We sell spares for 6 inch bench grinders to small workshops and tool shops. Customers who sharpen carbide-tipped tools need a grinding wheel for these machines.

1. It must sharpen tungsten carbide and also grind brass, aluminium, stone and glass. The edge should be good enough for general workshop tools. The user must be able to renew the cutting face with an ordinary dresser.
2. It must fit guards and rests set for a wheel of 6 inches (152.4 mm) with a 3/4 inch (19.05 mm) face. The spindle has room for 23 mm between the flanges.
3. One stock item must serve plain spindles of 1, 3/4, 5/8 and 1/2 inch. Users fit it by hand, without tools and with less than 100 N. As mounted, before its first truing, it must sit within 0.15 mm of the spindle axis.
4. Spindles can run 40 °C warmer than the wheel. This must not crack it.
5. The grinders' flanges are 50.8 to 75 mm across and bear only on an outer ring 3 to 5 mm wide. The nut clamps with about 2,000 N. Stall torque is 2.5 N m, and users press work on the rim with up to 50 N.
6. Rate it for at least 3,600 rpm under ANSI B7.1, including a spin test at 1.5 times the rated speed.
7. At least 15 mm of the radius must be usable before replacement.
8. Everything in the pack that mounts on the spindle must weigh under 0.8 kg, so that small motors start easily.
9. We need 50,000 a year. It is a consumable in the cheap to middle range, so cost matters at every step.
10. The maker is an abrasives firm. Tools must open and close in a straight line, without moving cores, and packing staff can't do skilled fitting.

The designer's answer:

**What speed and spindle size ask for**

Two things can hurt the user: a wheel that bursts and a wheel that runs off centre.

The common 60 Hz grinder turns at 3,450 rpm. I rate the wheel 20% above that, at 4,140 rpm, which also clears the 3,600 rpm asked for. The spin test is then at 6,210 rpm. The rim runs at π × 0.1524 × 4,140 / 60 = 33 m/s at rated speed.

The largest spindle is 1 inch and the smallest 1/2 inch. A wheel bored for the largest would hang 6.4 mm off centre on the smallest. At 3,450 rpm (361 rad/s) that gives 0.68 kg × 0.0064 m × 361² = about 570 N of unbalance, so the smaller spindles need real centring.

**Abrasive all the way through**

A rim of abrasive on an aluminium core would save costly grain. At the 15 mm wear limit the rim is 123 cm³, or 247 g. A full-width core adds 214 cm³ × 2.7 = 579 g. The total of 826 g is over the mass limit, and there is a joint to make and keep sound at speed. A solid disc has no joint and gives more wear depth, so the body is one plain disc, 152.4 mm across and 19.05 mm wide.

The grain is green silicon carbide. Aluminium oxide is cheaper but dulls quickly on tungsten carbide. A single plated layer of diamond cuts carbide well, but it can't be dressed and belongs in a dearer product. I choose 80 grit for a medium edge and a medium-soft grade, K, so that dull grains break out and expose sharp ones.

By volume the body is 55% grain, 10% vitrified bond and 35% pores. The pores carry chips out of the cut. They also set the mass: 0.55 × 3.21 + 0.10 × 2.4 = 2.0 g/cm³, and 338 cm³ gives 677 g. Dense silicon carbide would come to about 1.05 kg and miss the limit.

**A bore with nothing in it**

Spinning puts the disc in hoop tension, greatest at the bore. For a flat ring it is ρω²/4 × (3.2 R² + 0.8 r²), with a Poisson's ratio of 0.2. At 6,210 rpm, with R = 76.2 mm and r = 12.75 mm, that is 4.0 MPa. At rated speed it is 1.8 MPa. I assume the fired body bears about 15 MPa, which trial firings must confirm.

A keyway would put a notch exactly where this stress peaks. The bore therefore stays round and only centres, and the flanges drive by friction.

The bore is 25.5 mm, 0.1 mm over the arbor. A steel arbor 40 °C warmer grows by 25.4 × 12×10⁻⁶ × 40 = 0.012 mm, so it can't wedge the brittle body open.

**Soft faces under the flanges**

A bare fired face is rough, with grains about 0.18 mm across. A steel flange would rest on the high ones, and a crack could start there. A card blotter, 0.5 mm thick, is glued to each side. It is nearly three grains thick and squashes over them.

The worst flange is 50.8 mm across with a 3 mm ring. Its area is π × 47.8 × 3 = 450 mm², so the pressure is 2,000 / 450 = 4.4 MPa.

The blotter is 82.55 mm across and reaches 3.8 mm past the largest flange all round. Its 26 mm hole clears the bore by 0.25 mm a side, so the card doesn't foul the arbor.

The lever is shortest with a 5 mm ring, at a mean radius of 22.9 mm. With an assumed friction of 0.2, one face alone then passes 0.2 × 2,000 × 0.0229 = 9 N m. A stall asks for 2.5 N m.

**Four spindles from one pack**

Boring four versions of the wheel would break the one-item rule. Three separate reducers, each filling the whole bore, would work, but the one for the 1/2 inch spindle would need a wall of about 6 mm. That cools slowly in the mould and sinks.

I nest three bushings instead. Their walls at mid-length are 3.0, 1.4 and 1.4 mm. The large one serves the 3/4 inch spindle, the large and middle together the 5/8 inch, and all three the 1/2 inch.

They are polypropylene, which yields where a hard sleeve would load the ceramic. Each touches its seat only on three small ribs. These stand 0.07 mm over the diameter of the trued wheel bore, or 0.1 mm over that of the next bushing's. The wall stays at least 0.2 mm a side clear, so the ribs and a little bending of the wall take up the squeeze, and thumbs should be able to push the bushing home, which is still to be shown.

Each bushing bore is 0.13 mm over its spindle. All are 18 mm long in a 19.05 mm body, so a fully seated bushing never takes the flanges' clamping force.

**Making 50,000 a year**

The body is pressed cold in a ring mould with a centre pin, then fired. Its straight sides and even thickness suit this. Firing can move sizes by up to 1%, or 1.5 mm on the diameter, so the blank carries stock. Faces, bore and rim are then trued with diamond tools.

The blotters are cut from a reel of board, hole and outline in one stroke. Both are alike, so one die serves.

The bushings are injection moulded in tools that part at mid-length. Walls and bores have 1 degree of draft towards both ends, except for a straight 3 mm land in the middle of the bore that fits the spindle. A flat on the outside, 0.35 mm deep, holds the gate scar clear of the seat. The ribs have no draft. They stand at most 0.35 mm proud and run 6 mm into each mould half. If mould trials show scuffing, they must get draft too.

Nothing is bought in as a finished part. Grain, bond, board, glue and polypropylene are bought as materials.

**Order of assembly**

1. True the body, balance it, ring it for cracks and spin it at 6,210 rpm.
2. Glue on the rear blotter, centred by a pin in the bore, then the front one.
3. Push the middle bushing into the large one and the small one into that.
4. Pack the nested set beside the wheel. The bore stays empty until the user knows the spindle size.

**Check against the brief**

1. *Materials ground, edge and dressing:* to be tested. The grade and mix need trial firings and grinding.
2. *Fit:* met. The wheel is 152.4 × 19.05 mm, and 20.05 mm over the blotters against 23 mm.
3. *Four spindles:* met on the 1 inch, and by size on the 3/4 inch, where squeezed ribs take at most 0.07 mm of the 0.13 mm play. Not shown on the 5/8 and 1/2 inch, where they could take up to 0.17 and 0.27 mm, which is more than the play. If a spindle binds in trials, the ribs' grip must come down. *Hand fitting:* to be tested; I estimate 70 N for the large bushing alone, and more with the others nested in it. Above 100 N, the grip must come down. *Centring:* met on the bare bore, at 0.05 mm. On bushings it is to be tested: the play alone gives 0.065 mm, and moulding scatter could bring it to an estimated 0.13 mm.
4. *Warm spindle:* met on the bare bore. Not shown on bushings, where the squeeze of all three sets of ribs, up to 0.07 + 0.1 + 0.1 = 0.27 mm, could close the whole 0.13 mm of play. Polypropylene 25.5 mm across also grows by about 25.5 × 150×10⁻⁶ × 40 = 0.15 mm. The ribs' load on the warm bore must be worked out, then tested.
5. *Clamping and drive:* the torque has a margin of more than three on one face, at the assumed friction. The same grip holds 0.2 × 2,000 = 400 N sideways, against the 50 N of pressed work. To be tested with the real board.
6. *Speed:* rated at 4,140 rpm. The strength is to be tested, and every body is spun. The marking that ANSI B7.1 requires still has to be laid out on the front blotter.
7. *Wear:* met by the wheel, which has 34.9 mm of abrasive outside the blotter. How far the tool rest can follow it is to be tested on the customers' grinders.
8. *Mass:* 0.69 kg with all bushings, so met if the fired density comes out as planned.
9. *Volume and cost:* the processes suit 50,000 a year. Not costed.
10. *Tooling and labour:* met. Every tool opens in a straight line, and packing is gluing on a pin and pushing by hand.

The known weak spot is the short land in the bushings. A wheel can rock about a degree on it until the flanges pull it square.

design.py (build123d, millimetres) builds the pieces and their assembly, and ends with product, the parts list, where each made piece names the folder of its shop programs. Its other words: bodies: what moves as one, the first standing still; joins: how the copies of a body hold; joints: a tree, each at 0 in the pose drawn; order: each copy with the way it comes from, and how far; show: about six seconds of the product at work; stands: false if it is held, hung or bolted down; mounted: what a wall, door or bench holds; beside: lies by the product; hosted: borne by the machine named in part_of; part_of: the larger machine; yearly: how many are made in a year; spec: the ratings, loads, sizes and flows of such a product.

FILE: design.py
"""Straight bench grinder wheel, 6 x 3/4 x 1 inch, with a blotter on each face and a set of reducing bushings."""
from math import radians, tan

from build123d import *


INCH = 25.4

# Wheel body: ANSI B7.1 type 1
WHEEL_D = 6 * INCH
WHEEL_W = 0.75 * INCH
ARBOR_D = 1 * INCH  # the grinder's plain arbor, ANSI B7.1
BORE_PLAY = 0.1  # ANSI B7.1 has the bore over size, so that a warm arbor can't crack it
BORE_D = ARBOR_D + BORE_PLAY
MAX_RPM = 4140
PROOF_RPM = 1.5 * MAX_RPM  # the maker's speed test, ANSI B7.1

# Abrasive: green silicon carbide grains cut, bridges of vitrified bond shed them when dull, pores take the chips
GRIT = 80
GRADE = "K"  # medium soft, for carbide tools
GRAIN_SHARE, BOND_SHARE = 0.55, 0.10  # by volume, the rest is pores
GRAIN_DENSITY, BOND_DENSITY = 3.21, 2.4  # g/cm3, which makes 2.0 for the body

# Blotters: they cushion the grinder's flanges (ANSI B7.1, a third of the wheel across or more)
BLOTTER_D = 3.25 * INCH
BLOTTER_HOLE_D = 26
BLOTTER_T = 0.5

# Reducing bushings: they nest in the bore and centre the wheel on a smaller spindle
LARGE_SPINDLE_D = 3 / 4 * INCH  # the plain spindles of bench grinders, ANSI B7.1
MIDDLE_SPINDLE_D = 5 / 8 * INCH
SMALL_SPINDLE_D = 1 / 2 * INCH
BUSHING_L = 18  # shorter than the bore, so that the flanges never bear on it
BUSHING_PLAY = 0.13  # over the spindle; the ribs' grip closes part of it
BUSHING_GAP = 0.2  # a side, so that the wall stays clear of the seat
GATE_FLAT = 0.35  # deep, so that the gate scar stays clear of it too
LAND = 3  # the straight middle of the bore, which fits the spindle
DRAFT = 1  # from the middle to both ends
LEAD_IN = 0.3
RIBS = 3
RIB_D, RIB_L, RIB_LEAD_IN = 1, 12, 0.4
WHEEL_GRIP, NEST_GRIP = 0.07, 0.1  # ribs over a ground and a moulded seat's diameter: thumbs push it in and out

AXIS_Z = WHEEL_D / 2
BUSHINGS_AT = (20, 45, BUSHING_L / 2)  # packed with the wheel, whose bore is bare until the spindle is known


def make_wheel_body():
    """Abrasive disc with flat sides and a plain bore; the square rim does the grinding."""
    with BuildPart() as body:
        with BuildSketch():
            Circle(WHEEL_D / 2)
        extrude(amount=WHEEL_W)
        Hole(BORE_D / 2)
    return body.part


def make_blotter():
    """Board ring that spreads a flange's grip and passes its torque to the body."""
    with BuildPart() as blotter:
        with BuildSketch():
            Circle(BLOTTER_D / 2)
        extrude(amount=BLOTTER_T)
        Hole(BLOTTER_HOLE_D / 2)
    return blotter.part


def bushing(seat_d, spindle_d, grip):
    """Sleeve that slides on its spindle; its ribs take up the play in the next larger bore."""
    seat_r, bore_r = seat_d / 2, (spindle_d + BUSHING_PLAY) / 2
    wall_r, end, slope = seat_r - BUSHING_GAP, BUSHING_L / 2, tan(radians(DRAFT))
    flat_x = wall_r - GATE_FLAT
    with BuildPart() as sleeve:
        with BuildSketch(Plane.XZ) as wall:
            Polygon((bore_r, 0), (wall_r, 0), (wall_r - slope * end, end),
                    (bore_r + slope * (end - LAND / 2), end), (bore_r, LAND / 2), align=None)
            chamfer(wall.vertices().group_by(Axis.Y)[-1], LEAD_IN)
            mirror(about=Plane.XZ)
        revolve(axis=Axis.Z)
        with BuildSketch(Plane.XZ):
            Polygon((flat_x, 0), (seat_r, 0), (seat_r, end), (flat_x - slope * end, end), align=None)
            mirror(about=Plane.XZ)
        extrude(amount=seat_r, both=True, mode=Mode.SUBTRACT)
        with BuildPart() as ribs:
            with PolarLocations(seat_r + (grip - RIB_D) / 2, RIBS, start_angle=90):
                Cylinder(RIB_D / 2, RIB_L)
            chamfer(ribs.edges().filter_by(GeomType.CIRCLE), RIB_LEAD_IN)
    return sleeve.part


def make_large_bushing():
    return bushing(BORE_D, LARGE_SPINDLE_D, WHEEL_GRIP)


def make_middle_bushing():
    return bushing(LARGE_SPINDLE_D + BUSHING_PLAY, MIDDLE_SPINDLE_D, NEST_GRIP)


def make_small_bushing():
    return bushing(MIDDLE_SPINDLE_D + BUSHING_PLAY, SMALL_SPINDLE_D, NEST_GRIP)


if __name__ == "__main__":
    wheel_body, blotter = make_wheel_body(), make_blotter()
    assembly = Compound(children=[
        Location((0, WHEEL_W / 2, AXIS_Z), (90, 0, 0)) * wheel_body,  # Wheel body-1
        Location((0, -WHEEL_W / 2, AXIS_Z), (90, 0, 0)) * blotter,  # Blotter-1
        Location((0, WHEEL_W / 2, AXIS_Z), (-90, 0, 0)) * blotter,  # Blotter-2
        Location(BUSHINGS_AT) * make_large_bushing(),  # Large bushing-1
        Location(BUSHINGS_AT) * make_middle_bushing(),  # Middle bushing-1
        Location(BUSHINGS_AT) * make_small_bushing(),  # Small bushing-1
    ])

product = {
    "name": "Bench grinder wheel 6 x 3/4 x 1 inch",
    "yearly": 50000,
    "part_of": "bench grinder",
    "pieces": {
        "Wheel body": {"folder": "wheel_body", "material": "ceramic SiC", "finish": "#7f928d ceramic"},
        "Blotter": {"folder": "blotter", "material": "card", "finish": "#2b2a31 card"},
        "Large bushing": {"folder": "large_bushing", "material": "PP", "finish": "black plastic"},
        "Middle bushing": {"folder": "middle_bushing", "material": "PP", "finish": "black plastic"},
        "Small bushing": {"folder": "small_bushing", "material": "PP", "finish": "black plastic"},
    },
    "bodies": {
        "on the bench": ["Large bushing-1", "Middle bushing-1", "Small bushing-1"],
        "wheel": ["Wheel body-1", "Blotter-1", "Blotter-2"],
    },
    "joins": [
        ["Blotter-1", "Wheel body-1", "glue"], ["Blotter-2", "Wheel body-1", "glue"],
        ["Middle bushing-1", "Large bushing-1", "press"], ["Small bushing-1", "Middle bushing-1", "press"],
    ],
    "beside": ["Large bushing-1", "Middle bushing-1", "Small bushing-1"],
    "order": [
        {"put": ["Wheel body-1"]},
        {"put": ["Blotter-2"], "from": [0, 1, 0], "travel": 30},
        {"put": ["Blotter-1"], "from": [0, -1, 0], "travel": 30},
        {"put": ["Large bushing-1"], "from": [0, 0, 1], "travel": 30},
        {"put": ["Middle bushing-1"], "from": [0, 0, 1], "travel": 30},
        {"put": ["Small bushing-1"], "from": [0, 0, 1], "travel": 30},
    ],
    "stands": False,
    # The grinder's arbor only centres the body; its flanges hold it through both blotters
    "mounted": ["Wheel body-1"],
    # The grinder's spindle drives it, the rim running down onto the tool rest
    "joints": [{"name": "spindle", "type": "hinge", "on": "on the bench", "moves": "wheel", "hosted": True,
                "at": [0, 0, AXIS_Z], "axis": [0, -1, 0]}],
    "show": [{"move": {"spindle": 2160}, "seconds": 6, "steady": True}],
    "spec": {
        "size": [WHEEL_D, WHEEL_W + 2 * BLOTTER_T, WHEEL_D],
        "grams": 690,  # the body 677 by its mix (dense SiC would be 1047), blotters and bushings 9
        "rpm": MAX_RPM,
        "proof_rpm": PROOF_RPM,
        "mates": [
            ["Wheel body-1", f"wheel bore {ARBOR_D:g}"],
            ["Large bushing-1", f"wheel bore {LARGE_SPINDLE_D:g}"],
            ["Middle bushing-1", f"wheel bore {MIDDLE_SPINDLE_D:g}"],
            ["Small bushing-1", f"wheel bore {SMALL_SPINDLE_D:g}"],
        ],
        "loads": [
            # The work, pressed on the rim by hand
            {"on": "Wheel body-1", "newtons": 50, "way": [1, 0, 0], "at": [-WHEEL_D / 2, 0, AXIS_Z]},
            # The outer flange, drawn up by the spindle nut
            {"on": "Blotter-1", "newtons": 2000, "way": [0, 1, 0]},
        ],
    },
}
